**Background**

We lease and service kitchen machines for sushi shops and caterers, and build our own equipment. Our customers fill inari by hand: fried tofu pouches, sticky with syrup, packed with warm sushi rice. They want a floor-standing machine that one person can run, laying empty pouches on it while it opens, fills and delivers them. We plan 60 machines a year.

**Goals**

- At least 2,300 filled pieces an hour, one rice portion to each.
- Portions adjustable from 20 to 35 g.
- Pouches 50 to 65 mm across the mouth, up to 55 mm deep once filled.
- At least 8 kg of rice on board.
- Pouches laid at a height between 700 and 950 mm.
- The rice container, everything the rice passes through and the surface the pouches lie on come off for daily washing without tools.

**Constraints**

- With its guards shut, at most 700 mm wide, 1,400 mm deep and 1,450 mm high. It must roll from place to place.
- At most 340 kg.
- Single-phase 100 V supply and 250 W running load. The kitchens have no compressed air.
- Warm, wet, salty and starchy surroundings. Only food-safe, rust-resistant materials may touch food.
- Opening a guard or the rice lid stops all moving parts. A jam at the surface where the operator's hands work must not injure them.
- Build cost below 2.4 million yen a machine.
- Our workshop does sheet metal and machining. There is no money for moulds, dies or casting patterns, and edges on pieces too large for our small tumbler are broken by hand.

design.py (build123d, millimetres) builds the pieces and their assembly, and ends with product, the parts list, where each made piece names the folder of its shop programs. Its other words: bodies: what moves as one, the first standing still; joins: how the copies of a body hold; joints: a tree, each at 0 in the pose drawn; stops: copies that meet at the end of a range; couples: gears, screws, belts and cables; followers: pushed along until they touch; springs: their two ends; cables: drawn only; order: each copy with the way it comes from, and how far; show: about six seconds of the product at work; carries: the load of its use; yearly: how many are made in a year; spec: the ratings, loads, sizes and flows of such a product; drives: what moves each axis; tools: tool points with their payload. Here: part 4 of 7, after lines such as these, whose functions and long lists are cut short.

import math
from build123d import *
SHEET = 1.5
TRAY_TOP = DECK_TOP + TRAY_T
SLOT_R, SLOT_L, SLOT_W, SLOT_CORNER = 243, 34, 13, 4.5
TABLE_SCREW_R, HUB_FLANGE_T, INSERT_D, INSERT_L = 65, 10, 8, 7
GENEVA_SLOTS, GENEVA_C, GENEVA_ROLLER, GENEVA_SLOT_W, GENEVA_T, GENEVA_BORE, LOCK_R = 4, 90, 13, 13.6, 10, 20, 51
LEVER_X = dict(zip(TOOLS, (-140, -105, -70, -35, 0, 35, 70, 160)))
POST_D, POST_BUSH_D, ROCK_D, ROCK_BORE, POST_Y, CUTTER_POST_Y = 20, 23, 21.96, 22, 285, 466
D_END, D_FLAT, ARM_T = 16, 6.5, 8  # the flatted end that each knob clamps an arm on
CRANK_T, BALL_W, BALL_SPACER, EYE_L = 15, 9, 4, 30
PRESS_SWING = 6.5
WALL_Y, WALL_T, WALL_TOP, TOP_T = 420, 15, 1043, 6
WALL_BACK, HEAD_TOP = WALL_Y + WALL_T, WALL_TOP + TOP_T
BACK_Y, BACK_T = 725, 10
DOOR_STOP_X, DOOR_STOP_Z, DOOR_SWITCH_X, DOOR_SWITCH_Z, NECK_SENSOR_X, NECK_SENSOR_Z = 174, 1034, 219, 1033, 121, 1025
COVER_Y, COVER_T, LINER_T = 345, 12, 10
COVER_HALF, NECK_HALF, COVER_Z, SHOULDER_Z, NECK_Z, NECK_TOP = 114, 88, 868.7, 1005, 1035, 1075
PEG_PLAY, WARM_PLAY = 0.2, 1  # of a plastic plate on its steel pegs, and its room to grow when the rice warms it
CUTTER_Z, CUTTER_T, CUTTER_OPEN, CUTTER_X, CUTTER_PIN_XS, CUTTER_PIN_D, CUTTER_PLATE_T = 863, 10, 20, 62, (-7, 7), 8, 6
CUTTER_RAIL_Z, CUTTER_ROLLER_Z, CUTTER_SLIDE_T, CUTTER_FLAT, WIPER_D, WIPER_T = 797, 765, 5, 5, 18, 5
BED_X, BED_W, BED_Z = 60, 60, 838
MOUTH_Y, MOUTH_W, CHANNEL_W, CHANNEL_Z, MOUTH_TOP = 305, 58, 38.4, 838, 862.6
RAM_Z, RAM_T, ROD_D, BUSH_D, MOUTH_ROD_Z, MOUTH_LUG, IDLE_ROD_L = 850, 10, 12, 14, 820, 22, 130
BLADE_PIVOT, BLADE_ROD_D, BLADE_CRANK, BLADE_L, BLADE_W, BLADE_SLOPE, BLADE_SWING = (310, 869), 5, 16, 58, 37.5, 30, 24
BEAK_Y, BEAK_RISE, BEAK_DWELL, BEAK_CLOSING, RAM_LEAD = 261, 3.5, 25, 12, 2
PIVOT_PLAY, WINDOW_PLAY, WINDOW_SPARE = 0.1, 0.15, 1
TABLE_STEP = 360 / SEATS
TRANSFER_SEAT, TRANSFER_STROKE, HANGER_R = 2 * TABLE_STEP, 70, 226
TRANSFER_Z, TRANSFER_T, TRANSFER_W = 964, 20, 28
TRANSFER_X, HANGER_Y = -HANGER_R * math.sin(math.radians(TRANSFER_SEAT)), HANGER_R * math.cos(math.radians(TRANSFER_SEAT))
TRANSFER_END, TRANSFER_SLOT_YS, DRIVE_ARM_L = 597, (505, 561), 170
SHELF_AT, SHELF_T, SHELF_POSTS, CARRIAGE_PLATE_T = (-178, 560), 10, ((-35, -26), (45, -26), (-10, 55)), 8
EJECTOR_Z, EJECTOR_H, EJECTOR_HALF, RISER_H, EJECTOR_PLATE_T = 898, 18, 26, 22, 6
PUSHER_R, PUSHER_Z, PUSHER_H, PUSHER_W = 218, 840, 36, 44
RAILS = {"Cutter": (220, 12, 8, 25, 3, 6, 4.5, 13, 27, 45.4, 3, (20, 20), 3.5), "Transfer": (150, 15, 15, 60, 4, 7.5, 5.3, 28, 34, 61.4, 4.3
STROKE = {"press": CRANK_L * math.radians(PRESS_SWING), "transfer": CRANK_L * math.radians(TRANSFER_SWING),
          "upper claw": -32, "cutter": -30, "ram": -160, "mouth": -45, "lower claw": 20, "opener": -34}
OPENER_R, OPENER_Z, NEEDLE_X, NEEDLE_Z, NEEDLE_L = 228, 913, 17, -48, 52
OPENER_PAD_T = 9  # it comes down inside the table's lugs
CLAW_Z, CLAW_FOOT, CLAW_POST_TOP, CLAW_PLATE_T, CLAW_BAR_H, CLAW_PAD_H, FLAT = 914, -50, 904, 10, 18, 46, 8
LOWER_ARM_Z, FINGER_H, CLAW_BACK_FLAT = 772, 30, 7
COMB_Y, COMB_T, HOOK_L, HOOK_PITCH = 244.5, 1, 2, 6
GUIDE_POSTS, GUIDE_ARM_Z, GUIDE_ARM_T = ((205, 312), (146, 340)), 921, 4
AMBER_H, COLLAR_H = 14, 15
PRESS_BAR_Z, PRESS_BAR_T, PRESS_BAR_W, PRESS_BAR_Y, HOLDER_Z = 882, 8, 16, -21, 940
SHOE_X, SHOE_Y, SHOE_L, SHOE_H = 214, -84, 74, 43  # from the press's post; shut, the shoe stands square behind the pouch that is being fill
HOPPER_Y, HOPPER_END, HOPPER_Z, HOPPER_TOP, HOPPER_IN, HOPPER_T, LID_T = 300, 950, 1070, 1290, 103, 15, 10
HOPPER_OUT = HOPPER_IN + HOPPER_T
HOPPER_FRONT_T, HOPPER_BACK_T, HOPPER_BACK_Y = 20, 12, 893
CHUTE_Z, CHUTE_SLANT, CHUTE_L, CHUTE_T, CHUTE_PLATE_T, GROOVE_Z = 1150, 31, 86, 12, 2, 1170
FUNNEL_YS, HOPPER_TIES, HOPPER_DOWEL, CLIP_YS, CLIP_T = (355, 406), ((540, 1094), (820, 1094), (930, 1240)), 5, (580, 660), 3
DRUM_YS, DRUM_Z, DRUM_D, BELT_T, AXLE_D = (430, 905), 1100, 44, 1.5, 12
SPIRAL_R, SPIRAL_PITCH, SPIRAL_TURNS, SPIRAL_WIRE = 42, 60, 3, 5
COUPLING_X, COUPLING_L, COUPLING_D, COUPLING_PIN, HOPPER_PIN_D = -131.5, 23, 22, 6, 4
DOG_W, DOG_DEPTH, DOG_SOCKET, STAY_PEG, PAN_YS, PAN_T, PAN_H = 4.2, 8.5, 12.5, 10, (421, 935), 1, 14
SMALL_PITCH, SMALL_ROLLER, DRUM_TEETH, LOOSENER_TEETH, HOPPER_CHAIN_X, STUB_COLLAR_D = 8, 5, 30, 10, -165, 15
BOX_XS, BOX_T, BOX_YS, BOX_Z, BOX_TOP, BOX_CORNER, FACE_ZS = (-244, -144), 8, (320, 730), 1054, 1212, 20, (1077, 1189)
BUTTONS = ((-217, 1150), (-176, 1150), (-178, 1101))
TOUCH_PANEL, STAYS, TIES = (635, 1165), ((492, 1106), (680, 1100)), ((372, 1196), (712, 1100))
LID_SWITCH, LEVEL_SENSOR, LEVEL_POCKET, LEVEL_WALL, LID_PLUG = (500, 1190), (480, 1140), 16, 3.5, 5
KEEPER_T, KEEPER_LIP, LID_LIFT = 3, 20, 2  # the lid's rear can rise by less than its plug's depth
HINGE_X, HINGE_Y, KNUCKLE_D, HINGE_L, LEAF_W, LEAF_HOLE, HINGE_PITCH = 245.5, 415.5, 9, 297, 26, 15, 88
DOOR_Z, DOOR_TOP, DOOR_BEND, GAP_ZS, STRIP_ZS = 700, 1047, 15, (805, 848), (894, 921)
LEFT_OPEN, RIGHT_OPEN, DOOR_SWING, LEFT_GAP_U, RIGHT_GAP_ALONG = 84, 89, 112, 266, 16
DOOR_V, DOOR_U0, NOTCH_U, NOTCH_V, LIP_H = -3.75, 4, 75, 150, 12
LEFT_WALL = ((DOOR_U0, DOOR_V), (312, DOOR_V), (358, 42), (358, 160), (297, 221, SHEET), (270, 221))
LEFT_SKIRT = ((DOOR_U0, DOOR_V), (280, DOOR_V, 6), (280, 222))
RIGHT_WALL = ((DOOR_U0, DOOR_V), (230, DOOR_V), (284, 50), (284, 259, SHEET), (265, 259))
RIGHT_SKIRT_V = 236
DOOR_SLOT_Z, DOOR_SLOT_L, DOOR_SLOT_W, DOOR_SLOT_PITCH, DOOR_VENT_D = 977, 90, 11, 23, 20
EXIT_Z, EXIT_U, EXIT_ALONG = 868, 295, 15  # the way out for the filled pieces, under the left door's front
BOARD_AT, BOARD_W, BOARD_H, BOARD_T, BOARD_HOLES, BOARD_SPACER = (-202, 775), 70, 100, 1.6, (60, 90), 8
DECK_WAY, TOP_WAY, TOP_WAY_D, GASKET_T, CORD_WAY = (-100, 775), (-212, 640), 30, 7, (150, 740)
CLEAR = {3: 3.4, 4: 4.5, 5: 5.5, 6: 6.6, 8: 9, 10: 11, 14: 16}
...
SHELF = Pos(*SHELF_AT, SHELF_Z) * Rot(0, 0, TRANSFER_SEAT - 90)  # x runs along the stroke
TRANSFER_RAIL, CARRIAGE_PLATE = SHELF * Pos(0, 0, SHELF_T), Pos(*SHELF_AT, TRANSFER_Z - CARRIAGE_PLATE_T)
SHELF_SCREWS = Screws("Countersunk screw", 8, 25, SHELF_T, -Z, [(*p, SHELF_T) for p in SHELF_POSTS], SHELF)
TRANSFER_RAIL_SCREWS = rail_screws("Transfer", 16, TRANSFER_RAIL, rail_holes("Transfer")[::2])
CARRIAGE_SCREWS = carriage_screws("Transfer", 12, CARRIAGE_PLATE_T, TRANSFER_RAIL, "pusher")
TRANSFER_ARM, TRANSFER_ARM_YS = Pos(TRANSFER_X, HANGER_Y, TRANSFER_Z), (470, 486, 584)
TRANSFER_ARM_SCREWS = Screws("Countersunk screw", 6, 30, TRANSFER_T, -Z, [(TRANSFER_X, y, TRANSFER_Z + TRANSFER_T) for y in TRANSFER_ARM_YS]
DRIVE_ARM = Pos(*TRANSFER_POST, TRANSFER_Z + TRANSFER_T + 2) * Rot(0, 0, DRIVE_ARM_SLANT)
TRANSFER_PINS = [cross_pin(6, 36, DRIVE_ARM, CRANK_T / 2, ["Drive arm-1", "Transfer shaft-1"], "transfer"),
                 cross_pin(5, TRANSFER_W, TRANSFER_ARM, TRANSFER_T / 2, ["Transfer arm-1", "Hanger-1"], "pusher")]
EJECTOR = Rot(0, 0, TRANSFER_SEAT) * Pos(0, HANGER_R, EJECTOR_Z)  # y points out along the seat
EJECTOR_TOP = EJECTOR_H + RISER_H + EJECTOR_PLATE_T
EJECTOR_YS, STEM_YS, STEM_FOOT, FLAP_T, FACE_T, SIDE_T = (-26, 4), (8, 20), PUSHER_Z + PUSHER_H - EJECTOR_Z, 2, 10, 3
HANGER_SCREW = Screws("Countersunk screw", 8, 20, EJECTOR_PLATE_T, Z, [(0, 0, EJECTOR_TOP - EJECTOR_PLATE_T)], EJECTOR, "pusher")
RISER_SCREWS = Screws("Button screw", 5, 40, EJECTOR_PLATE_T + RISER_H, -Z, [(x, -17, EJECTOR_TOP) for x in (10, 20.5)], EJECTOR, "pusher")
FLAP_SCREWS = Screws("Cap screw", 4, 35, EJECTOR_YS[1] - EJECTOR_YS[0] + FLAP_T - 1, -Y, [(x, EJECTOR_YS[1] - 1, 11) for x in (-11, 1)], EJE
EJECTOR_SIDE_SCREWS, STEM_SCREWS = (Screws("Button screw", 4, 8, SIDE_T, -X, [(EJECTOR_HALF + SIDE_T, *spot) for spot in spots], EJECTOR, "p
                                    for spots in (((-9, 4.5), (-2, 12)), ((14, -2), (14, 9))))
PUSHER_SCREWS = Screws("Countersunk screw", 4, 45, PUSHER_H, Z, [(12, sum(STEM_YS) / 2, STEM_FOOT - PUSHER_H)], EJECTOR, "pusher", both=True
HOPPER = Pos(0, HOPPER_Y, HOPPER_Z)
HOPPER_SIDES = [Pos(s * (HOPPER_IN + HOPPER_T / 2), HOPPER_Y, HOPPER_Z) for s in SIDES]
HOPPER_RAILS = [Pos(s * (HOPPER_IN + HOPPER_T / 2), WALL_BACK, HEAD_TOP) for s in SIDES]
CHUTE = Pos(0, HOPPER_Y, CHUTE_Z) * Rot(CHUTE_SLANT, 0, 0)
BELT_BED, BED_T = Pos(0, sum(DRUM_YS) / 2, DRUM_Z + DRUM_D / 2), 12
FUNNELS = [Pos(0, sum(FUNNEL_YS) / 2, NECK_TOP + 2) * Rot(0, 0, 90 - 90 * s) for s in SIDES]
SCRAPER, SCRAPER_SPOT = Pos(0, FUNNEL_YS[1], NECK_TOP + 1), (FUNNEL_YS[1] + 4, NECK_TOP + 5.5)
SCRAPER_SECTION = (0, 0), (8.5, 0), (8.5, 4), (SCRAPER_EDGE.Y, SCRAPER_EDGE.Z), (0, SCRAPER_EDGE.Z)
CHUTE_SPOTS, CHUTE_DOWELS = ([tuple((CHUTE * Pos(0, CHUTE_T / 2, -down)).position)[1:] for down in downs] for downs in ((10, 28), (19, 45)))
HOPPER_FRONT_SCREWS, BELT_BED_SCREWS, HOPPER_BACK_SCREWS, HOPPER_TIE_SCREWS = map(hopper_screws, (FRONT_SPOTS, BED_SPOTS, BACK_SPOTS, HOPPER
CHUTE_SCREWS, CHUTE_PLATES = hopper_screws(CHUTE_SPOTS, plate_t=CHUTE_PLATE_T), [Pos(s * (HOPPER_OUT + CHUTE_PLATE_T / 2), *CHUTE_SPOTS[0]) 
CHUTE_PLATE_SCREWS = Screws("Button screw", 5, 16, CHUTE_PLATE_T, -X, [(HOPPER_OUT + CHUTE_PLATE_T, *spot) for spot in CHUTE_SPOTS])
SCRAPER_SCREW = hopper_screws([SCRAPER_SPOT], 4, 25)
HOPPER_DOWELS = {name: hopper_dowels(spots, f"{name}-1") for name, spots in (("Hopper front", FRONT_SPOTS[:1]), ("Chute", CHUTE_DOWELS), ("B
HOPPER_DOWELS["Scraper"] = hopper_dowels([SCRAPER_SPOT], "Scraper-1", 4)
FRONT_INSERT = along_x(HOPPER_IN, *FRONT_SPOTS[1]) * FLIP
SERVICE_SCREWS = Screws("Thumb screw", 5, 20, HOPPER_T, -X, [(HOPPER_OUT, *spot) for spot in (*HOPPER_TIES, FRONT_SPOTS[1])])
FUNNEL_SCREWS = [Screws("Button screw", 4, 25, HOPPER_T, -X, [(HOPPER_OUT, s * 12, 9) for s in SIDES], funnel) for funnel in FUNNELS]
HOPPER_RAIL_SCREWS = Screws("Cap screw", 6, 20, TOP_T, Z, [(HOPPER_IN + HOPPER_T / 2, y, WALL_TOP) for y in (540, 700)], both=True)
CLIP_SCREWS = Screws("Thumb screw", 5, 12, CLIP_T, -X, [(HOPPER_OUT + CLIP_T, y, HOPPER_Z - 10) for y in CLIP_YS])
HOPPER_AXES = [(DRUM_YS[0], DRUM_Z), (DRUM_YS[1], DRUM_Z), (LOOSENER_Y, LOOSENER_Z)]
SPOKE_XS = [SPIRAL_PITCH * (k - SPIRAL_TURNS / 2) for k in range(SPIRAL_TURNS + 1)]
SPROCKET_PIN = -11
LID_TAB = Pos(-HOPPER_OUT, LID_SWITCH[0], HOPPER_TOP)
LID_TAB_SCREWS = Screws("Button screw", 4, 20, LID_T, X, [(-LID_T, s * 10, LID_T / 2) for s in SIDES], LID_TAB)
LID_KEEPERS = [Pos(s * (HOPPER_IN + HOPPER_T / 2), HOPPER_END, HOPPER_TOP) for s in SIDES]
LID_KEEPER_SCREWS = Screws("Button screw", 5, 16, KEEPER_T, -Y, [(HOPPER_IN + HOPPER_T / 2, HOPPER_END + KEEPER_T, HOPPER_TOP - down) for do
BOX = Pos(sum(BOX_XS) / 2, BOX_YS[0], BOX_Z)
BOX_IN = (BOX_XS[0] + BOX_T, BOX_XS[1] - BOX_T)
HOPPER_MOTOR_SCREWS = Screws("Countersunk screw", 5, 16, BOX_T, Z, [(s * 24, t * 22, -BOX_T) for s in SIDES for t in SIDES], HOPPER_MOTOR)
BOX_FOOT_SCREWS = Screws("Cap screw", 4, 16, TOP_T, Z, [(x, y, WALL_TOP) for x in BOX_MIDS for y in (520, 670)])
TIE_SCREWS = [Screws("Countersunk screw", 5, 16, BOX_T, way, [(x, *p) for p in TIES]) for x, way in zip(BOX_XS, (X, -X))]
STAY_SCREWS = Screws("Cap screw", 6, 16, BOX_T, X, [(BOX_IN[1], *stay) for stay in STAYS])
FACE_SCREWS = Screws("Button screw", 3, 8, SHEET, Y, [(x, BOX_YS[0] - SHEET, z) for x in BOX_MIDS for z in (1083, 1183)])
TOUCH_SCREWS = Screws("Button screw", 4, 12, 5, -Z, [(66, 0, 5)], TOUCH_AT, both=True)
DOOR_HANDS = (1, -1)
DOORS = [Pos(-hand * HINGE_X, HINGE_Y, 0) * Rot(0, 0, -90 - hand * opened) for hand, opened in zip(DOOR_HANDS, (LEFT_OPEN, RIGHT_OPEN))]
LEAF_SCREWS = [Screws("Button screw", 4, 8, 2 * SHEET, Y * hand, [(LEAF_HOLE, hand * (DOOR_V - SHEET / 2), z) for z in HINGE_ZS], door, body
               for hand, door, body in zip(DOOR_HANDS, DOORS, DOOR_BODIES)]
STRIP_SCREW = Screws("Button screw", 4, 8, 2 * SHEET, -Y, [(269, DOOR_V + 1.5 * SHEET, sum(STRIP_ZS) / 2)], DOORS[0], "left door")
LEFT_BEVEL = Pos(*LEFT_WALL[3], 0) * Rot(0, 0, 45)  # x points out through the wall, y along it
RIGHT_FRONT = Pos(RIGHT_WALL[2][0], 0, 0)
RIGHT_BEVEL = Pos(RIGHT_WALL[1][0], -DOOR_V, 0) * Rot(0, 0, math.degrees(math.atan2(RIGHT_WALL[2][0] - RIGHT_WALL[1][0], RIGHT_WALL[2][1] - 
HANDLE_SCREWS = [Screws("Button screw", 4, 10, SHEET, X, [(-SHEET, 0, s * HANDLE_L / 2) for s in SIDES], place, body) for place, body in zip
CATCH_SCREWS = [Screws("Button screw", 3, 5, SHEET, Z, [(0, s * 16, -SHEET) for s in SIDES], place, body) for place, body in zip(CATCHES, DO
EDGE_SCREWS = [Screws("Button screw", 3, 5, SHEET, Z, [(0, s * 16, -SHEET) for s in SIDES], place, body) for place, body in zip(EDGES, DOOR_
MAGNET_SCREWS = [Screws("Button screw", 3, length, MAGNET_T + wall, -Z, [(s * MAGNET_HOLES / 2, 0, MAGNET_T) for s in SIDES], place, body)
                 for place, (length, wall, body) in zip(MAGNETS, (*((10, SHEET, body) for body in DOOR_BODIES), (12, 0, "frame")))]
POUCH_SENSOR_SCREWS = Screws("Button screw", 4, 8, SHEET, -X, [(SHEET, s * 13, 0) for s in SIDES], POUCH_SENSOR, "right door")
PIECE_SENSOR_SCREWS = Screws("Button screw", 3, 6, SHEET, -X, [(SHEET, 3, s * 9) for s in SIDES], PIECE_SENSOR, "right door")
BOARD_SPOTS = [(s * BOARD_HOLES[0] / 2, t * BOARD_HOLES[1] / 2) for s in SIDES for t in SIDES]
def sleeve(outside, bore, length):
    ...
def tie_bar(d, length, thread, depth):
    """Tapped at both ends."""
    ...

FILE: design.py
def make_cutter_slide():
    rail, roller = CUTTER_RAIL_Z - CUTTER_Z, CUTTER_ROLLER_Z - CUTTER_Z
    with BuildPart() as part:
        slab("y", mirrored((8, roller - 8, 5), (15, rail - 18, 10), (15, 9, 5)), 0, CUTTER_SLIDE_T)
        drill("y", CUTTER_PIN_D, [(x, 0) for x in CUTTER_PIN_XS], 0, CUTTER_SLIDE_T)
        drill("y", 5, [(0, roller)], 0, CUTTER_SLIDE_T)
        CUTTER_SLIDE_SCREWS[1].clear(CUTTER_SLIDES[1])
    return part.part


def make_cutter_plate():
    """Its slanted slots drive the slides' rollers: down shuts the cutters."""
    y0, y1, r, low = CUTTER_PLATE_Y, CUTTER_PLATE_Y + CUTTER_PLATE_T, GENEVA_ROLLER / 2 + 0.1, CUTTER_ROLLER_Z + STROKE["cutter"]
    with BuildPart() as part, about(CUTTER_PLATE):
        slab("y", mirrored((56, CUTTER_PLATE_Z, 4), (73, low - 16, 10), (99, low - 16, 12), (99, low + 12, 12), (74, CUTTER_ROLLER_Z + 15, 12)), y0, y1)
        for s in SIDES:
            shut_at, open_at = Vector(s * CUTTER_X, CUTTER_ROLLER_Z), Vector(s * (CUTTER_X + CUTTER_OPEN), low)
            spare = (shut_at - open_at).normalized()
            slab("y", link(tuple(open_at - spare)[:2], r, tuple(shut_at + spare)[:2], r), y0, y1, CUT)
        CUTTER_SCREWS.tap(through=CUTTER_PLATE_T)
    return part.part


def make_cutter_bed():
    with BuildPart() as part, about(BEDS[1]):
        block(BED_X - BED_W / 2, BED_X + BED_W / 2, CUTTER_YS[0], WALL_Y, BED_Z, CUTTER_Z - CUTTER_T / 2 - 0.1)
        BED_SCREWS.tap()
    return part.part


def make_mouth():
    """A tongue on each wall stands in the lid's slot, and carries the blade's pivot."""
    back, floor, lug = WALL_Y - GAP, CHANNEL_Z - MOUTH_FLOOR, 46
    with BuildPart() as part, about(MOUTH):
        block(-MOUTH_W / 2, MOUTH_W / 2, MOUTH_Y, back, floor, MOUTH_TOP)
        block(-MOUTH_W / 2, MOUTH_W / 2, BLADE_PIVOT[0] - BLADE_ROD_D / 2, BLADE_PIVOT[0] + BLADE_ROD_D / 2, MOUTH_TOP, TONGUE_TOP)
        block(-lug, lug, back - MOUTH_LUG, back, MOUTH_ROD_Z - 12, floor)
        block(-CHANNEL_W / 2, CHANNEL_W / 2, MOUTH_Y, back, CHANNEL_Z, TONGUE_TOP, CUT)
        drill("y", ROD_D, RODS[1:], back - MOUTH_SOCKET, back)
        MOUTH_SCREWS.clear()
        MOUTH_LID_SCREWS.tap()
        BLADE_SCREWS.tap()
    return part.part


def pivot_slot():
    half = (BLADE_ROD_D + PIVOT_PLAY) / 2
    return link(BLADE_PIVOT, half, (BLADE_PIVOT[0], MOUTH_TOP - BLADE_ROD_D), half)


def make_mouth_lid():
    """Its bearings are open below, so that it goes over the welded blade and crank."""
    half, gap, back, notch = MOUTH_W / 2, CHANNEL_W / 2, COVER_Y - STRAP_T - 1, BLADE_PIVOT[0] + 7
    front = BLADE_PIVOT[0] - 6
    with BuildPart() as part, about(MOUTH):
        slab("z", outline((half, front), (half, back), (-half, back), (-half, front), (-gap, front), (-gap, notch, 2.2), (gap, notch, 2.2), (gap, front)), MOUTH_TOP, MOUTH_TOP + LID_H)
        slab("x", pivot_slot(), -half, half, CUT)
        MOUTH_LID_SCREWS.clear()
    return part.part


def make_lower_blade():
    """Its tongue is bent up, to pass over the pouch's lower lip."""
    half, root, top = BLADE_W / 2, MOUTH_Y - 7, CHANNEL_Z - MOUTH_FLOOR
    with BuildPart() as part, about(MOUTH):
        slab("z", mirrored((half, MOUTH_Y), (half, MOUTH_Y + 7, 3), (MOUTH_W / 2, MOUTH_Y + 7, 3), (MOUTH_W / 2, MOUTH_Y + 21, 3)), top - SHEET, top)
        slab("x", strip([(MOUTH_Y, top - SHEET / 2), (root, top - SHEET / 2), (BEAK_Y, top - SHEET / 2 + BEAK_RISE)]), -half, half)
        BLADE_SCREWS.clear()
    return part.part


def make_upper_blade():
    """A strip with a curled knuckle."""
    inner, half = BLADE_ROD_D / 2, BLADE_W / 2
    outer = inner + SHEET
    with BuildPart() as part:
        ring(2 * outer, 2 * inner, -half, half)
        slab("z", outline((0, 0), (0, -2 * outer), (-2 * outer, -2 * outer), (-2 * outer, 0)), -half, half, CUT)
        block(-BLADE_L, 0, -outer, -inner, -half, half)
    return part.part


def make_blade_crank():
    """The blade's pivot, cranked at its end to run in the mouth guide's slot."""
    with BuildPart() as part:
        with BuildLine(Plane.XZ):
            FilletPolyline((0, -MOUTH_W / 2), (0, BLADE_LEG), (BLADE_CRANK, BLADE_LEG), (BLADE_CRANK, MOUTH_GUIDE_X + GUIDE_ARM_T), radius=BLADE_ROD_D)
        with BuildSketch(Plane.XY.offset(-MOUTH_W / 2)):
            Circle(BLADE_ROD_D / 2)
        sweep()
    return part.part


def make_ram_head():
    """Its rear edges are bevelled, and lead it back into the channel."""
    half, low, top = CHANNEL_W / 2 - 0.3, CHANNEL_Z + 0.3 - RAM_Z, MOUTH_TOP - 0.3 - RAM_Z
    with BuildPart() as part:
        slab("y", oblong(-half, half, low, top, RAM_LEAD + 0.5), -RAM_T, 0)
        chamfer(part.faces().sort_by(Axis.Y)[-1].edges(), RAM_LEAD)
        drill("y", 8, [(0, 0)], -RAM_T, 0)
    return part.part


# Pre-opener
def make_opener_arm():
    x, y = OPENER_POST
    with BuildPart() as part:
        slab("z", outline((-12, -6, 3), (12, -6, 3), (12, 38, 3), (41, 38, 4), (x + 16, y + 16, 15), (x - 16, y + 16, 15), (10, 62, 8), (-15, 40, 6), (-15, 20, 3), (-12, 14, 3)), 0, ARM_T)
        close_d_hole((x, y), 0, ARM_T, TABLE_STEP)
        for screws in (OPENER_BODY_SCREWS, NEEDLE_BAR_SCREWS, SHIELD_BLOCK_SCREWS):
            screws.clear(OPENER)
    return part.part


def make_opener_body():
    with BuildPart() as part:
        slab("z", oblong(-15, 15, -9, 36, 2), ARM_T, ARM_T + OPENER_BODY_H)
        OPENER_BODY_SCREWS.tap(OPENER)
        NEEDLE_BAR_SCREWS.tap(OPENER)
        tap(6, 14, Pos(0, 0, ARM_T + OPENER_BODY_H))
    return part.part


def make_needle_spacer():
    return sleeve(7, 4.2, -NEEDLE_BAR_Z - NEEDLE_BAR_H)


def make_needle_bar():
    z0, z1 = NEEDLE_BAR_Z, NEEDLE_BAR_Z + NEEDLE_BAR_H
    with BuildPart() as part:
        slab("z", oblong(-24, 24, -8, 8, 2), z0, z1)
        drill("z", 2.05, [(s * NEEDLE_X, 0) for s in SIDES], z0, z1)
        NEEDLE_BAR_SCREWS.clear(OPENER)
        OPENER_PAD_SCREW.clear(OPENER)
    return part.part


def make_opener_pad():
    with BuildPart() as part:
        slab("y", mirrored((30, -45, 1), (30, -26, 1), (15, -26, 4), (15, NEEDLE_BAR_Z + NEEDLE_BAR_H, 1)), 8, 8 + OPENER_PAD_T)
        OPENER_PAD_SCREW.tap(OPENER, OPENER_PAD_T)
    return part.part


def make_shield_block():
    with BuildPart() as part:
        block(SHIELD_X - 13, SHIELD_X + 13, SHIELD_Y - 20, SHIELD_Y, -28, 0)
        SHIELD_BLOCK_SCREWS.tap(OPENER)
        SHIELD_SCREWS.tap(OPENER)
    return part.part


def make_shield():
    y = SHIELD_Y + SHEET / 2
    with BuildPart() as part:
        slab("z", strip([(-62, y - 9), (-28, y), (46, y), (88, y - 18)], radius=3), -63, -1)
        SHIELD_SCREWS.clear(OPENER)
    return part.part


def make_amber_collar():
    return sleeve(30, 8.5, AMBER_H)


def make_knob_collar():
    return sleeve(21, 8.5, COLLAR_H)


# Claws and mouth guide
def make_claw_bracket():
    left, right = LEVER_X["upper claw"] - 13, LEVER_X["upper claw"] + 14
    with BuildPart() as part:
        slab("y", outline((left, CLAW_FOOT), (right, CLAW_FOOT), (right, 0, 6), (40, 0), (40, CLAW_BAR_H), (-22, CLAW_BAR_H, 3), (-22, 42, 3), (-43, 42, 3), (left, 4, 5)), 0, CLAW_PLATE_T)
        CLAW_BAR_SCREWS.tap(CLAW, CLAW_PLATE_T)
        BUMPER_SCREW.tap(CLAW, CLAW_PLATE_T)
        CLAW_SCREWS.tap(CLAW)
    return part.part


def make_claw_bar():
    with BuildPart() as part:
        block(-40, 40, -CLAW_BAR_D, 0, 0, CLAW_BAR_H)
        CLAW_BAR_SCREWS.clear(CLAW)
        CLAW_PAD_SCREWS.clear(CLAW)
    return part.part


def make_claw_block():
    with BuildPart() as part:
        slab("z", oblong(-18, 18, -CLAW_BAR_D, -7, 3), CLAW_BAR_H, CLAW_BAR_H + CLAW_BLOCK_H)
        CLAW_PAD_SCREWS.clear(CLAW)
    return part.part


def make_claw_pad():
    front, back = -30, COMB_Y - CLAW.position.Y
    with BuildPart() as part:
        block(-31.5, 31.5, -CLAW_BAR_D, -9, -24, 0)
        block(-31.5, 31.5, front, back, -CLAW_PAD_H, -24)
        CLAW_PAD_SCREWS.tap(CLAW)
        UPPER_COMB_SCREWS.tap(CLAW, back - front)
    return part.part


def comb(half, height, way, screws, place):
    """A plate behind a claw's face; way: 1 up, -1 down. Its hooks lean outward, and hold the tofu until the beak draws it off"""
    hooks = [corner for x in range(HOOK_PITCH // 2, half - 3, HOOK_PITCH) for corner in ((x - 1.5, 0), (x + 2, way * HOOK_L), (x + 1.5, 0))]
    with BuildPart() as part:
        slab("y", mirrored(*hooks, (half, 0), (half, -way * height, 2)), 0, COMB_T)
        screws.clear(place)
    return part.part


def make_upper_comb():
    return comb(28, 21.5, -1, UPPER_COMB_SCREWS, UPPER_COMB)


def make_lower_comb():
    return comb(13, 11.5, 1, LOWER_COMB_SCREWS, LOWER_COMB)


def make_bumper():
    with BuildPart() as part:
        turned((CLEAR[4], -12), (16, -12), (16, 0, 1), (2.24 * 4, 0), (CLEAR[4], (CLEAR[4] - 2.24 * 4) / 2))
    return part.part


def make_lower_claw_arm():
    x, y = POST_XY["lower claw"]
    with BuildPart() as part, about(FINGER):
        slab("z", outline((-14, SLOT_R - 9, 4), (25, SLOT_R - 9, 10), (x + 16, y - 12, 12), (x + 16, y + 16, 14), (x - 12, y + 16, 12), (10, SLOT_R + 9, 10), (-14, SLOT_R + 9, 4)), LOWER_ARM_Z, LOWER_ARM_Z + ARM_T)
        d_hole((x, y), LOWER_ARM_Z, LOWER_ARM_Z + ARM_T)
        FINGER_SCREWS.clear()
    return part.part


def make_claw_finger():
    half, rebate = 4.5, COMB_Y - SLOT_R
    with BuildPart() as part:
        slab("z", oblong(-13, 13, -half, half, 3), 0, FINGER_H)
        block(-13, 13, rebate, half, FINGER_H - 12, FINGER_H, CUT)
        FINGER_SCREWS.tap(FINGER)
        LOWER_COMB_SCREWS.tap(FINGER, half + rebate)
    return part.part


def make_guide_post():
    return tie_bar(16, GUIDE_ARM_Z - TRAY_TOP, 8, 19)

def make_guide_arm():
    """The ramp in its leg shuts the beak at the end of the way back, should starch hold the blade open."""
    (far_x, far_y), (near_x, near_y) = GUIDE_POSTS
    x, y, z, t = MOUTH_GUIDE_X, MOUTH_GUIDE.position.Y, GUIDE_ARM_Z, GUIDE_ARM_T
    root, back, floor = x + 25, CRANK_HOME + WINDOW_SPARE, CRANK_LOW - WINDOW_SPARE
    notch = (back, CRANK_HIGH), (back, CRANK_HIGH + WINDOW_SPARE), (CRANK_HOME - BEAK_DWELL, CRANK_HIGH + WINDOW_SPARE), (CRANK_HOME - BEAK_DWELL, floor), (CRANK_HOME - BEAK_CLOSING, floor)
    with BuildPart() as part, about(GUIDE_ARM):
        slab("z", outline((root, y - 12), (far_x - 30, y - 12, 10), (far_x - 15, far_y - 16, 8), (far_x + 16, far_y - 16, 12), (far_x + 16, far_y + 14, 12), (near_x + 10, near_y + 16, 20),
                          (near_x - 12, near_y + 16, 10), (near_x - 28, y + 12, 10), (root, y + 12)), z, z + t)
        slab("y", strip([(root, z + t / 2), (x + t / 2, z + t / 2), (x + t / 2, MOUTH_GUIDE_FOOT)], t, 2 * t), y - 12, y + 12)
        slab("x", Face(Wire.make_polygon(notch).offset_2d(WINDOW_R)), x, x + t, CUT)
        drill("z", CLEAR[8], GUIDE_POSTS, z, z + t)
        MOUTH_GUIDE_SCREWS.clear()
    return part.part


def make_mouth_guide():
    """The blade's weight holds its crank against the window's top: level while the shut beak enters the pouch, then down to open it.
    On the way back the blade is free to trail over the rice and the ram's head."""
    x0, x1, back, end, floor = MOUTH_GUIDE_X - MOUTH_GUIDE_T, MOUTH_GUIDE_X, CRANK_HOME + WINDOW_SPARE, CRANK_HOME + STROKE["mouth"], CRANK_LOW - WINDOW_SPARE
    path = (back, CRANK_HIGH), (CRANK_HOME - BEAK_DWELL, CRANK_HIGH), (end, CRANK_LOW), (end - 2 * WINDOW_SPARE, floor), (back, floor)
    with BuildPart() as part, about(MOUTH_GUIDE):
        slab("x", outline((270, MOUTH_GUIDE_FOOT, 4), (339, MOUTH_GUIDE_FOOT, 4), (339, 895, 4), (308, 895, 4), (296, 882, 6), (270, 875, 4)), x0, x1)
        slab("x", Face(Wire.make_polygon(path).offset_2d(WINDOW_R)), x0, x1, CUT)
        MOUTH_GUIDE_SCREWS.tap(through=MOUTH_GUIDE_T)
    return part.part


# After-press
def make_press_holder():
    with BuildPart() as part:
        slab("z", outline((DROP_XS[0], PRESS_BAR_Y - 8, 3), (DROP_XS[1], PRESS_BAR_Y - 8, 3), (16, 16, 14), (-16, 16, 14)), HOLDER_H, HOLDER_H + ARM_T)
        close_d_hole((0, 0), HOLDER_H, HOLDER_H + ARM_T, PRESS_SWING)
        HOLDER_SCREWS.clear(PRESS)
    return part.part


def make_press_drop():
    with BuildPart() as part:
        block(*DROP_XS, PRESS_BAR_Y - 6, PRESS_BAR_Y + 6, PRESS_BAR_T, HOLDER_H)
        HOLDER_SCREWS.tap(PRESS)
        PRESS_BAR_SCREWS.tap(PRESS)
    return part.part


def make_press_bar():
    with BuildPart() as part:
        slab("z", strip([(DROP_XS[0], PRESS_BAR_Y), (46, PRESS_BAR_Y), (SHOE_X - 30, SHOE_Y), (SHOE_X + 28, SHOE_Y)], PRESS_BAR_W, 10), 0, PRESS_BAR_T)
        for screws in (PRESS_BAR_SCREWS, NOSE_SCREWS, SHOE_SCREWS):
            screws.clear(PRESS)
    return part.part


def make_press_nose():
    with BuildPart() as part:
        slab("y", outline((DROP_XS[0], 0), (42, 0), (42, -18, 3), (-10, -36, 4), (DROP_XS[0], -32, 3)), PRESS_BAR_Y - 8, PRESS_BAR_Y + 8)
        NOSE_SCREWS.tap(PRESS)
    return part.part


def make_press_shoe():
    half, corner = SHOE_L / 2, 12
    with BuildPart() as part:
        slab("y", Pos(SHOE_X, 0) * mirrored((half - corner, -SHOE_H, 3), (half, corner - SHOE_H, 3), (half, 0)), SHOE_Y - PRESS_BAR_W / 2, SHOE_Y + PRESS_BAR_W / 2)
        SHOE_SCREWS.tap(PRESS)
    return part.part


# Transfer
def make_shelf():
    half = RAILS["Transfer"][0] / 2
    with BuildPart() as part:
        slab("z", outline((-half, -10, 5), (-46, -38, 10), (56, -38, 10), (half, -10, 5), (half, 10, 5), (2, 67, 10), (-22, 67, 10), (-half, 10, 5)), 0, SHELF_T)
        SHELF_SCREWS.clear(SHELF)
        TRANSFER_RAIL_SCREWS.tap(SHELF, SHELF_T)
    return part.part


def make_carriage_plate():
    (x, y), left, right, front = SHELF_AT, TRANSFER_X - TRANSFER_W / 2, TRANSFER_X + TRANSFER_W / 2, TRANSFER_ARM_YS[0] - 8
    with BuildPart() as part, about(CARRIAGE_PLATE):
        slab("z", outline((left, front, 3), (right, front, 3), (right + 2, y, 20), (right, TRANSFER_END, 3), (left, TRANSFER_END, 3), (x - 30, y, 10), (left, y - 42, 20)), TRANSFER_Z - CARRIAGE_PLATE_T, TRANSFER_Z)
        CARRIAGE_SCREWS.clear()
        TRANSFER_ARM_SCREWS.tap(through=CARRIAGE_PLATE_T)
    return part.part


def make_drive_arm():
    """Its roller runs in the transfer arm's slot."""
    half = 9
    with BuildPart() as part:
        round_bar(36, 0, CRANK_T)
        slab("z", link((0, 0), half, (0, -DRIVE_ARM_L), half), 0, CRANK_T)
        round_corners(part, 12, (-half, -16, CRANK_T / 2), (half, -16, CRANK_T / 2))
        round_bar(ROCK_BORE, 0, CRANK_T, CUT)
        drill("z", 5, [(0, -DRIVE_ARM_L)], 0, CRANK_T)
        TRANSFER_PINS[0].drill(DRIVE_ARM)
    return part.part


def make_transfer_arm():
    r, end, slot = TRANSFER_W / 2, TRANSFER_END - HANGER_Y, GENEVA_SLOT_W / 2  # narrow enough to pass the press's knob
    with BuildPart() as part:
        round_bar(TRANSFER_W, 0, TRANSFER_T)
        slab("z", outline((-r, 0), (r, 0), (r, end, 3), (-r, end, 3)), 0, TRANSFER_T)
        slab("z", link((0, TRANSFER_SLOT_YS[0] - HANGER_Y), slot, (0, TRANSFER_SLOT_YS[1] - HANGER_Y), slot), 0, TRANSFER_T, CUT)
        round_bar(D_END, 0, TRANSFER_T, CUT)
        TRANSFER_PINS[1].drill(TRANSFER_ARM)
        TRANSFER_ARM_SCREWS.clear(TRANSFER_ARM)
    return part.part


def make_hanger():
    foot = EJECTOR_Z + EJECTOR_TOP - TRANSFER_Z
    with BuildPart() as part:
        turned((0, foot), (26, foot, LEAD), (26, 0), (D_END - SLIP, 0), (D_END - SLIP, TRANSFER_T, LEAD), (0, TRANSFER_T))
        HANGER_SCREW.tap(TRANSFER_ARM)
        TRANSFER_PINS[1].drill(TRANSFER_ARM)
    return part.part


def make_hanger_plate():
    with BuildPart() as part:
        slab("z", outline((-15, -14, 6), (2, -25, 6), (29, -25, 4), (29, -6, 6), (12, 22, 6), (-15, 22, 6)), EJECTOR_TOP - EJECTOR_PLATE_T, EJECTOR_TOP)
        HANGER_SCREW.clear(EJECTOR)
        RISER_SCREWS.clear(EJECTOR)
    return part.part


def make_riser():
    with BuildPart() as part:
        slab("z", oblong(3, EJECTOR_HALF + 1, -25, -9, 2), EJECTOR_H, EJECTOR_H + RISER_H)
        RISER_SCREWS.clear(EJECTOR)
    return part.part


def make_ejector_body():
    with BuildPart() as part:
        block(-EJECTOR_HALF, EJECTOR_HALF, *EJECTOR_YS, 0, EJECTOR_H)
        RISER_SCREWS.tap(EJECTOR, EJECTOR_H)
        FLAP_SCREWS.clear(EJECTOR, sunk=2)
        EJECTOR_SIDE_SCREWS.tap(EJECTOR)
    return part.part


def make_flap():
    y, drop, reach = EJECTOR_YS[0] - FLAP_T / 2, 26, 33
    with BuildPart() as part:
        slab("x", strip([(y, EJECTOR_H), (y, 0), (y - reach, -drop)], FLAP_T, FLAP_T), -EJECTOR_HALF, EJECTOR_HALF)
        FLAP_SCREWS.clear(EJECTOR)
    return part.part


def make_flap_strip():
    y = EJECTOR_YS[0] - FLAP_T
    with BuildPart() as part:
        block(-EJECTOR_HALF, EJECTOR_HALF, y - FACE_T, y, 2, EJECTOR_H + 2)
        FLAP_SCREWS.tap(EJECTOR)
    return part.part


def make_ejector_side():
    with BuildPart() as part:
        slab("x", outline((34, 20, 3), (21, 32, 3), (-38, -1, 3), (-45, -16, 3), (-20, -9, 10), (24, -9, 5)), EJECTOR_HALF, EJECTOR_HALF + SIDE_T)
        EJECTOR_SIDE_SCREWS.clear(EJECTOR)
        STEM_SCREWS.clear(EJECTOR)
    return part.part


def make_pusher_stem():
    with BuildPart() as part:
        slab("y", mirrored((PUSHER_W / 2 - 4, STEM_FOOT), (EJECTOR_HALF, -9), (EJECTOR_HALF, 15)), *STEM_YS)
        STEM_SCREWS.tap(EJECTOR)
        PUSHER_SCREWS.tap(EJECTOR)
    return part.part


def make_pusher():
    """Passes over the table's lugs, and shoves the filled piece straight in, past the tips of its dividers."""
    face = PUSHER_R - HANGER_R
    with BuildPart() as part:
        slab("z", mirrored((PUSHER_W / 2, face, 2), (PUSHER_W / 2 - 4, STEM_YS[1] + 2, 3)), STEM_FOOT - PUSHER_H, STEM_FOOT)
        PUSHER_SCREWS.clear(EJECTOR)
    return part.part


# Hopper
def hopper_wall(x0, x1):
    foot = HOPPER_Y + (CHUTE_Z - HOPPER_Z) * math.tan(math.radians(CHUTE_SLANT))
    slab("x", outline((HOPPER_Y, CHUTE_Z, 10), (foot, HOPPER_Z, 5), (HOPPER_END, HOPPER_Z, 10), (HOPPER_END, HOPPER_TOP), (HOPPER_Y, HOPPER_TOP)), x0, x1)
    drill("x", BUSH_D, HOPPER_AXES, x0, x1)


def make_hopper_side():
    """The left one; the level sensor looks through the thin floor of its pocket. The front stay locates it, and it grows along the rear one's slot."""
    r = (STAY_PEG + PEG_PLAY) / 2
    with BuildPart() as part, about(HOPPER_SIDES[0]):
        hopper_wall(-HOPPER_OUT, -HOPPER_IN)
        for screws in (HOPPER_FRONT_SCREWS, CHUTE_SCREWS, BELT_BED_SCREWS, HOPPER_BACK_SCREWS, HOPPER_TIE_SCREWS, SCRAPER_SCREW, FUNNEL_SCREWS[0]):
            screws.clear()
        drill("x", 2 * r, STAYS[:1], -HOPPER_OUT, -HOPPER_IN)
        slab("x", Pos(*STAYS[1]) * link((-WARM_PLAY, 0), r, (WARM_PLAY, 0), r), -HOPPER_OUT, -HOPPER_IN, CUT)
        drill("x", LEVEL_POCKET, [LEVEL_SENSOR], -HOPPER_OUT, -HOPPER_IN - LEVEL_WALL)
        LID_KEEPER_SCREWS.tap()
    return part.part


def make_service_side():
    with BuildPart() as part, about(HOPPER_SIDES[1]):
        hopper_wall(HOPPER_IN, HOPPER_OUT)
        for dowels in HOPPER_DOWELS.values():
            drill("x", dowels.d + 0.2, [tuple(place.position)[1:] for place in dowels.places], HOPPER_IN, HOPPER_OUT)
        SERVICE_SCREWS.clear()
        CHUTE_PLATE_SCREWS.tap(through=HOPPER_T)
        LID_KEEPER_SCREWS.tap()
        FUNNEL_SCREWS[1].clear()
    return part.part


def make_hopper_tie():
    return tie_bar(12, 2 * HOPPER_IN, 5, 17)


def panel_ends(name, screws, place=HERE):
    screws.tap(place)
    HOPPER_DOWELS[name].sink(12, place)


def make_hopper_front():
    with BuildPart() as part, about(HOPPER):
        block(-HOPPER_IN, HOPPER_IN, HOPPER_Y, HOPPER_Y + HOPPER_FRONT_T, GROOVE_Z, HOPPER_TOP)
        block(-HOPPER_IN, HOPPER_IN, HOPPER_Y + 10.5, HOPPER_Y + HOPPER_FRONT_T, CHUTE_Z + 6.5, GROOVE_Z)
        panel_ends("Hopper front", HOPPER_FRONT_SCREWS)
        with Locations(FRONT_INSERT):
            turned((0, 0), (INSERT_D - 0.9, 0), (INSERT_D - 0.9, INSERT_L + 1), (0, INSERT_L + 1 + 0.3 * (INSERT_D - 0.9)), mode=CUT)
    return part.part


def make_chute():
    """Fills the hopper's width down to the funnels; its corners are cut back on the outside only."""
    with BuildPart() as part:
        block(-HOPPER_IN, HOPPER_IN, 0, CHUTE_T, -CHUTE_L, 0)
        for s in SIDES:
            slab("y", outline((s * NECK_HALF, -CHUTE_L), (s * HOPPER_IN, -CHUTE_L), (s * HOPPER_IN, 30 - CHUTE_L)), 0, CHUTE_T / 2, CUT)
        panel_ends("Chute", CHUTE_SCREWS, CHUTE)
    return part.part


def make_chute_plate():
    """Backs the hopper's side where the chute is fixed close to its edge."""
    half, far = CHUTE_PLATE_T / 2, tuple(Vector(CHUTE_SPOTS[1]) - Vector(CHUTE_SPOTS[0]))[:2]
    with BuildPart() as part:
        slab("x", link((0, 0), CHUTE_T / 2, far, CHUTE_T / 2), -half, half)
        CHUTE_PLATE_SCREWS.clear(CHUTE_PLATES[1])
    return part.part


def make_funnel():
    half = (FUNNEL_YS[1] - FUNNEL_YS[0]) / 2
    with BuildPart() as part:
        slab("y", outline((60, 0), (HOPPER_IN, 0), (HOPPER_IN, 45), (HOPPER_IN - 3, 45), (60, 4)), -half, half)
        FUNNEL_SCREWS[1].tap(FUNNELS[1])
    return part.part


def make_scraper():
    """Its edge peels the rice off the belt, and its face shuts the gap behind the funnels."""
    with BuildPart() as part:
        slab("x", outline(*SCRAPER_SECTION), -HOPPER_IN, HOPPER_IN)
        panel_ends("Scraper", SCRAPER_SCREW, SCRAPER)
    return part.part


def make_drip_pan():
    """Lies between the rails under the belt's return run, and draws out to the rear; its corners are welded"""
    half, length, mid, bend = HOPPER_IN - 1, PAN_YS[1] - PAN_YS[0], PAN_T / 2, 2 * PAN_T
    with BuildPart() as part:
        slab("y", strip([(mid - half, PAN_H), (mid - half, mid), (half - mid, mid), (half - mid, PAN_H)], PAN_T, PAN_T), bend + 0.5, length - bend - 0.5)
        slab("x", strip([(mid, PAN_H), (mid, mid), (length - mid, mid), (length - mid, PAN_H)], PAN_T, PAN_T), bend + 0.5 - half, half - bend - 0.5)
    return part.part


def make_belt_bed():
    half = (DRUM_YS[1] - DRUM_YS[0] - DRUM_D) / 2 - 6
    with BuildPart() as part:
        block(-HOPPER_IN, HOPPER_IN, -half, half, -BED_T, 0)
        panel_ends("Belt bed", BELT_BED_SCREWS, BELT_BED)
    return part.part


def make_hopper_back():
    y0, y1 = HOPPER_BACK_Y, HOPPER_BACK_Y + HOPPER_BACK_T
    with BuildPart() as part, about(HOPPER):
        block(-HOPPER_IN, HOPPER_IN, y0, y1, DRUM_Z + DRUM_D / 2 + BELT_T + 0.5, HOPPER_TOP)
        panel_ends("Hopper back", HOPPER_BACK_SCREWS)
    return part.part


def make_hopper_lid():
    with BuildPart() as part, about(HOPPER):
        slab("z", oblong(-HOPPER_OUT, HOPPER_OUT, HOPPER_Y, HOPPER_END - WARM_PLAY, 5), HOPPER_TOP, HOPPER_TOP + LID_T)
        slab("z", oblong(0.5 - HOPPER_IN, HOPPER_IN - 0.5, HOPPER_Y + HOPPER_FRONT_T + 0.5, HOPPER_BACK_Y - 0.5, 5), HOPPER_TOP - LID_PLUG, HOPPER_TOP)
        LID_TAB_SCREWS.tap()
    return part.part


def make_lid_tab():
    """Hangs the magnet before the lid switch, near the lid's front: the switch drops out when the front has risen about 12."""
    with BuildPart() as part:
        slab("x", oblong(-20, 20, LID_SWITCH[1] - HOPPER_TOP - 12, LID_T, 4), -LID_T, 0)
        LID_TAB_SCREWS.clear(LID_TAB)
        MAGNET_SCREWS[2].tap(LID_TAB, LID_T)
    return part.part


def make_lid_keeper():
    """Its lip holds down the lid's rear, so that the front rises first; the lid is then drawn forward from under it."""
    y, z = HOPPER_END + KEEPER_T / 2, HOPPER_TOP + LID_T + LID_LIFT + KEEPER_T / 2
    with BuildPart() as part, about(LID_KEEPERS[1]):
        slab("x", strip([(y, HOPPER_TOP - 38), (y, z), (HOPPER_END - KEEPER_LIP, z)], KEEPER_T, KEEPER_T), HOPPER_IN, HOPPER_OUT)
        LID_KEEPER_SCREWS.clear()
    return part.part


def make_hopper_rail():
    with BuildPart() as part, about(HOPPER_RAILS[1]):
        block(HOPPER_IN, HOPPER_OUT, WALL_BACK + 10, BACK_Y, HEAD_TOP, HOPPER_Z)
        HOPPER_RAIL_SCREWS.tap()
        CLIP_SCREWS.tap(through=HOPPER_T)
    return part.part


def make_hopper_clip():
    with BuildPart() as part:
        slab("z", link((0, 0), 9, (0, 18), 6), 0, CLIP_T)
        round_bar(CLEAR[5], 0, CLIP_T, CUT)
    return part.part


def dog_slot():
    """In a shaft's left end: it slides over the coupling's pin."""
    end = COUPLING_X + 0.5
    block(-AXLE_D, AXLE_D, -DOG_W / 2, DOG_W / 2, end, end + DOG_DEPTH, CUT)


def axle(body_d, left=COUPLING_X + 0.5, right=HOPPER_OUT + 16):
    """A shaft between the hopper's side bushes, with journals out to left and right."""
    half, d = HOPPER_IN - 1.2, AXLE_D - RUNNING
    turned((0, left), (d, left, LEAD), (d, -half), (body_d, -half, LEAD), (body_d, half, LEAD), (d, half), (d, right, LEAD), (0, right))


def make_front_drum():
    with BuildPart() as part:
        axle(DRUM_D)
        dog_slot()
    return part.part


def make_rear_drum():
    with BuildPart() as part:
        axle(DRUM_D, -HOPPER_OUT, HOPPER_OUT)
    return part.part


def make_loosener_shaft():
    with BuildPart() as part:
        axle(16)
        for z in SPOKE_XS:
            cross_hole(SPIRAL_WIRE, z, 9)
        dog_slot()
    return part.part


def make_spoke():
    with BuildPart() as part:
        round_bar(SPIRAL_WIRE, -7, SPIRAL_R - SPIRAL_WIRE / 2)
    return part.part


def make_spiral():
    with BuildPart() as part:
        path = Edge.make_helix(SPIRAL_PITCH, SPIRAL_PITCH * SPIRAL_TURNS, SPIRAL_R, (0, 0, SPOKE_XS[0]))
        add(Solid.sweep(Plane(path @ 0, z_dir=Y) * disc(SPIRAL_WIRE), path, is_frenet=True))
    return part.part


def make_coupling():
    """The dog floats in its wider end, as the warm hopper carries its shafts off line."""
    with BuildPart() as part:
        ring(COUPLING_D, AXLE_D, -COUPLING_L / 2, COUPLING_L / 2, LEAD)
        round_bar(DOG_SOCKET, 0, COUPLING_L / 2, CUT)
        for s in SIDES:
            cross_hole(HOPPER_PIN_D, s * COUPLING_PIN, COUPLING_D)
    return part.part


def make_loosener_stub():
    """Its collar and its coupling lie either side of the inner bush, and keep it in the box when the hopper is drawn off."""
    d, left, right = AXLE_D - RUNNING, HOPPER_CHAIN_X + 2, BOX_IN[1] - 1.5
    with BuildPart() as part:
        turned((0, BOX_XS[0] + 0.5), (d, BOX_XS[0] + 0.5, LEAD), (d, left), (STUB_COLLAR_D, left, 0.3), (STUB_COLLAR_D, right, 0.3), (d, right), (d, COUPLING_X - 0.5, LEAD), (0, COUPLING_X - 0.5))
        for z in (HOPPER_CHAIN_X + SPROCKET_PIN, COUPLING_X - COUPLING_PIN):
            cross_hole(HOPPER_PIN_D, z, AXLE_D)
    return part.part


def make_stay():
    length = -HOPPER_OUT - BOX_XS[1]
    with BuildPart() as part:
        turned((0, 0), (20, 0, LEAD), (20, length, 1), (STAY_PEG, length), (STAY_PEG, length + 12, 1), (0, length + 12))
        tap(6, 10, FLIP)
    return part.part


# Drive box
def box_plate(x0, x1):
    (y0, y1), r = BOX_YS, BOX_CORNER
    slab("x", outline((y0, BOX_Z, r), (500, BOX_Z), (500, HEAD_TOP), (690, HEAD_TOP), (690, BOX_Z), (y1, BOX_Z, r), (y1, BOX_TOP, r), (y0, BOX_TOP, r)), x0, x1)
    FACE_SCREWS.tap()
    BOX_FOOT_SCREWS.tap()


def make_box_outer_plate():
    x0, x1 = BOX_XS[0], BOX_IN[0]
    with BuildPart() as part, about(BOX):
        box_plate(x0, x1)
        slab("x", Pos(*TOUCH_PANEL) * oblong(-60, 60, -32, 32, 2), x0, x1, CUT)
        drill("x", BUSH_D, HOPPER_AXES[2:], x0, x1)
        TIE_SCREWS[0].clear()
        HOPPER_MOTOR_SCREWS.clear()
        TOUCH_SCREWS.tap(through=BOX_T)
    return part.part


def make_box_inner_plate():
    x0, x1 = BOX_IN[1], BOX_XS[1]
    with BuildPart() as part, about(BOX):
        box_plate(x0, x1)
        drill("x", BUSH_D, HOPPER_AXES[::2], x0, x1)
        drill("x", 12, [LID_SWITCH, LEVEL_SENSOR], x0, x1)
        TIE_SCREWS[1].clear()
        STAY_SCREWS.clear()
    return part.part


def make_box_wrap():
    (y0, y1), z0, z1 = (BOX_YS[0] + SHEET / 2, BOX_YS[1] - SHEET / 2), BOX_Z + SHEET / 2, BOX_TOP - SHEET / 2
    with BuildPart() as part, about(BOX):
        slab("x", strip([(y0, FACE_ZS[1] - 4), (y0, z1), (y1, z1), (y1, z0), (y0, z0), (y0, FACE_ZS[0] + 4)], radius=BOX_CORNER - SHEET), BOX_IN[0] + 0.2, BOX_IN[1])
        drill("z", TOP_WAY_D, [TOP_WAY], BOX_Z, BOX_Z + SHEET)
    return part.part


def make_box_face():
    with BuildPart() as part, about(BOX):
        slab("y", oblong(*BOX_XS, *FACE_ZS, 2), BOX_YS[0] - SHEET, BOX_YS[0])
        drill("y", 22.3, BUTTONS, BOX_YS[0] - SHEET, BOX_YS[0])
        FACE_SCREWS.clear()
    return part.part


def make_box_tie():
    return tie_bar(10, BOX_IN[1] - BOX_IN[0], 5, 11)


# Doors
def handed(path, hand):
    return [(p[0], hand * p[1], *p[2:]) for p in path]


def door_holes(k):
    for screws in (LEAF_SCREWS[k], HANDLE_SCREWS[k], CATCH_SCREWS[k], EDGE_SCREWS[k]):
        screws.clear(DOORS[k])


def door_slots(frame, ys):
    with Locations([frame * Pos(0, y, DOOR_SLOT_Z) for y in ys]):
        slab("x", link((0, -DOOR_SLOT_L / 2 + DOOR_SLOT_W / 2), DOOR_SLOT_W / 2, (0, DOOR_SLOT_L / 2 - DOOR_SLOT_W / 2), DOOR_SLOT_W / 2), -SHEET, SHEET, CUT)


def make_left_door():
    with BuildPart() as part:
        slab("z", strip(LEFT_WALL, radius=DOOR_BEND), EXIT_Z, DOOR_TOP - SHEET)
        slab("z", strip([LEFT_WALL[0], (EXIT_U, DOOR_V)]), GAP_ZS[1], EXIT_Z)
        slab("z", strip([tuple((LEFT_BEVEL * Pos(0, EXIT_ALONG)).position)[:2], *LEFT_WALL[4:]], radius=DOOR_BEND), GAP_ZS[1], EXIT_Z)
        slab("z", strip([LEFT_WALL[0], (LEFT_GAP_U + 5, DOOR_V)]), *GAP_ZS)
        slab("z", strip(LEFT_SKIRT), DOOR_Z, GAP_ZS[0])
        slab("y", oblong(LEFT_GAP_U, LEFT_GAP_U + 20, *GAP_ZS, 5), DOOR_V - SHEET, DOOR_V + SHEET, CUT)
        round_corners(part, 8, (*LEFT_SKIRT[-1], GAP_ZS[0]), (*LEFT_SKIRT[-1], DOOR_Z))
        door_slots(LEFT_BEVEL, [32])
        door_holes(0)
        STRIP_SCREW.clear(DOORS[0])
    return part.part


def make_right_door():
    wall = handed(RIGHT_WALL, -1)
    skirt = [*wall[:3], (wall[2][0], -RIGHT_SKIRT_V)]
    with BuildPart() as part:
        slab("z", strip(wall, radius=DOOR_BEND), GAP_ZS[1], DOOR_TOP - SHEET)
        slab("z", strip([*wall[:2], tuple((RIGHT_BEVEL * Pos(0, -RIGHT_GAP_ALONG - 5)).position)[:2]], radius=DOOR_BEND), *GAP_ZS)
        slab("z", strip(skirt, radius=DOOR_BEND), DOOR_Z, GAP_ZS[0])
        with Locations(RIGHT_BEVEL):
            slab("x", oblong(-RIGHT_GAP_ALONG - 20, -RIGHT_GAP_ALONG, *GAP_ZS, 5), -SHEET, SHEET, CUT)
        round_corners(part, 8, (*skirt[-1], GAP_ZS[0]), (*skirt[-1], DOOR_Z))
        door_slots(RIGHT_BEVEL, [-33, -33 - DOOR_SLOT_PITCH])
        door_slots(RIGHT_FRONT, [-110 - k * DOOR_SLOT_PITCH for k in range(6)])
        door_holes(1)
        POUCH_SENSOR_SCREWS.clear(DOORS[1])
        PIECE_SENSOR_SCREWS.clear(DOORS[1])
    return part.part

def door_top(wall, hand):
    """Lies on the wall; three of its four free edges have lips, the one at the hinge for the stop and the switch's magnet."""
    far, z, bend = wall[-1][1] + SHEET / 2, DOOR_TOP - SHEET / 2, 2 * SHEET
    rim = strip_side([(DOOR_U0 + bend, DOOR_V), *wall[1:]], -SHEET / 2, DOOR_BEND, -SHEET)
    rest = (wall[-1][0], far - bend), (NOTCH_U + 12, far - bend), (NOTCH_U, NOTCH_V - bend), (DOOR_U0 + bend, NOTCH_V - bend)
    slab("z", outline(*handed([*rim, *rest], hand)), DOOR_TOP - SHEET, DOOR_TOP)
    for v, u0, u1 in ((far, NOTCH_U + 14, wall[-1][0] - 2), (NOTCH_V, DOOR_U0 + bend + 2, NOTCH_U - 4)):
        slab("x", strip([(hand * (v - bend), z), (hand * (v - SHEET / 2), z), (hand * (v - SHEET / 2), DOOR_TOP - LIP_H)]), u0, u1)
    slab("y", strip([(DOOR_U0 + bend, z), (DOOR_U0 + SHEET / 2, z), (DOOR_U0 + SHEET / 2, DOOR_TOP - LIP_H)]), hand * 14, hand * (NOTCH_V - bend - 2))
    slab("x", oblong(*sorted((hand * 14, hand * 39)), DOOR_SWITCH_Z - 7, DOOR_TOP - LIP_H), DOOR_U0, DOOR_U0 + SHEET)
    MAGNET_SCREWS[DOOR_HANDS.index(hand)].clear(DOORS[DOOR_HANDS.index(hand)])


def make_left_door_top():
    with BuildPart() as part:
        door_top(LEFT_WALL, 1)
        drill("z", DOOR_VENT_D, [(143 + 58 * k, v) for v in (25, 80, 135) for k in range(3 if v < 30 else 4)], DOOR_TOP - SHEET, DOOR_TOP)
    return part.part


def make_right_door_top():
    with BuildPart() as part:
        door_top(RIGHT_WALL, -1)
    return part.part


def door_strip(path, hand):
    with BuildPart() as part:
        slab("z", strip(handed([(LEAF_W + 6, DOOR_V), *path], hand), radius=DOOR_BEND - SHEET, shift=hand * SHEET), *STRIP_ZS)
        if hand > 0:
            STRIP_SCREW.clear(DOORS[0])
    return part.part


def make_left_door_strip():
    return door_strip([*LEFT_WALL[1:3], (LEFT_WALL[3][0], LEFT_WALL[3][1] - 12)], 1)


def make_right_door_strip():
    return door_strip([*RIGHT_WALL[1:3], (RIGHT_WALL[3][0], RIGHT_WALL[3][1] - 6)], -1)


# Controls
def make_interface_board():
    with BuildPart() as part:
        slab("z", oblong(-BOARD_W / 2, BOARD_W / 2, -BOARD_H / 2, BOARD_H / 2), 0, BOARD_T)
        drill("z", 3.2, BOARD_SPOTS, 0, BOARD_T)
    return part.part


# Bought parts
def make_screw(kind, d, length):
    tip = (0, -length), (d, -length, 0.5)
    head = {"Cap screw": [(d, 0), (CAP_HEAD.get(d), 0), (CAP_HEAD.get(d), d, d / 10), (0, d)],
            "Button screw": [(d, 0), (1.9 * d, 0), (1.9 * d, 0.08 * d), (1.55 * d, 0.34 * d), (0.85 * d, 0.55 * d), (0, 0.55 * d)],
            "Countersunk screw": [(d, -0.62 * d), (2.24 * d, 0), (0, 0)]}.get(kind, [(d, 0), (0, 0)])
    with BuildPart() as part:
        turned(*tip, *head)
        if kind == "Bolt":
            hexagon(1.5 * d, 0, 0.63 * d)
        else:
            hexagon({"Cap screw": 0.8, "Set screw": 0.5}.get(kind, 0.62) * d, head[-1][1] - 0.4 * d, head[-1][1], CUT)
    return part.part


def make_pin(d, length, sprung):
    with BuildPart() as part:
        turned((0, 0), (d, 0, d / 10), (d, length, d / 10), (0, length))
        if sprung:
            round_bar(0.6 * d, 0, length, CUT)
            block(0, d, -0.06 * d, 0.06 * d, 0, length, CUT)
    return part.part


def make_nut(d, across_flats, height):
    with BuildPart() as part:
        hexagon(across_flats, 0, height)
        round_bar(d, 0, height, CUT)
    return part.part


def make_rivet_nut(d):
    hole, length, threaded = RIVET_NUT[d]
    neck = 0.8 * hole
    with BuildPart() as part:
        turned((neck, 0), (hole + 2 * LEAD, 0), (hole, -LEAD), (hole, -length, 0.4), (d, -length), (d, threaded - length), (neck, threaded - length))
    return part.part


def make_thumb_screw(d, length):
    """DIN 464."""
    collar, top = {5: (7.5, 11.5), 6: (10, 15)}[d]
    with BuildPart() as part:
        turned((0, -length), (d, -length, LEAD), (d, 0), (2 * d, 0), (2 * d, collar), (4 * d, collar, LEAD), (4 * d, top, LEAD), (0, top))
    return part.part


def rail_section(name, play=0):
    _, width, height, *_ = RAILS[name]
    w, waist = width / 2 + play, 0.4 * width + play
    return mirrored((w, 0), (w, 0.45 * height), (waist, 0.58 * height), (waist, 0.68 * height), (w, 0.8 * height), (w, height + play))


def make_rail(name):
    length, _, height, _, d, head, sunk, *_ = RAILS[name]
    with BuildPart() as part:
        slab("x", rail_section(name), -length / 2, length / 2)
        drill("z", d + 0.5, [(x, 0) for x in rail_holes(name)], 0, height)
        drill("z", head, [(x, 0) for x in rail_holes(name)], height - sunk, height)
    return part.part
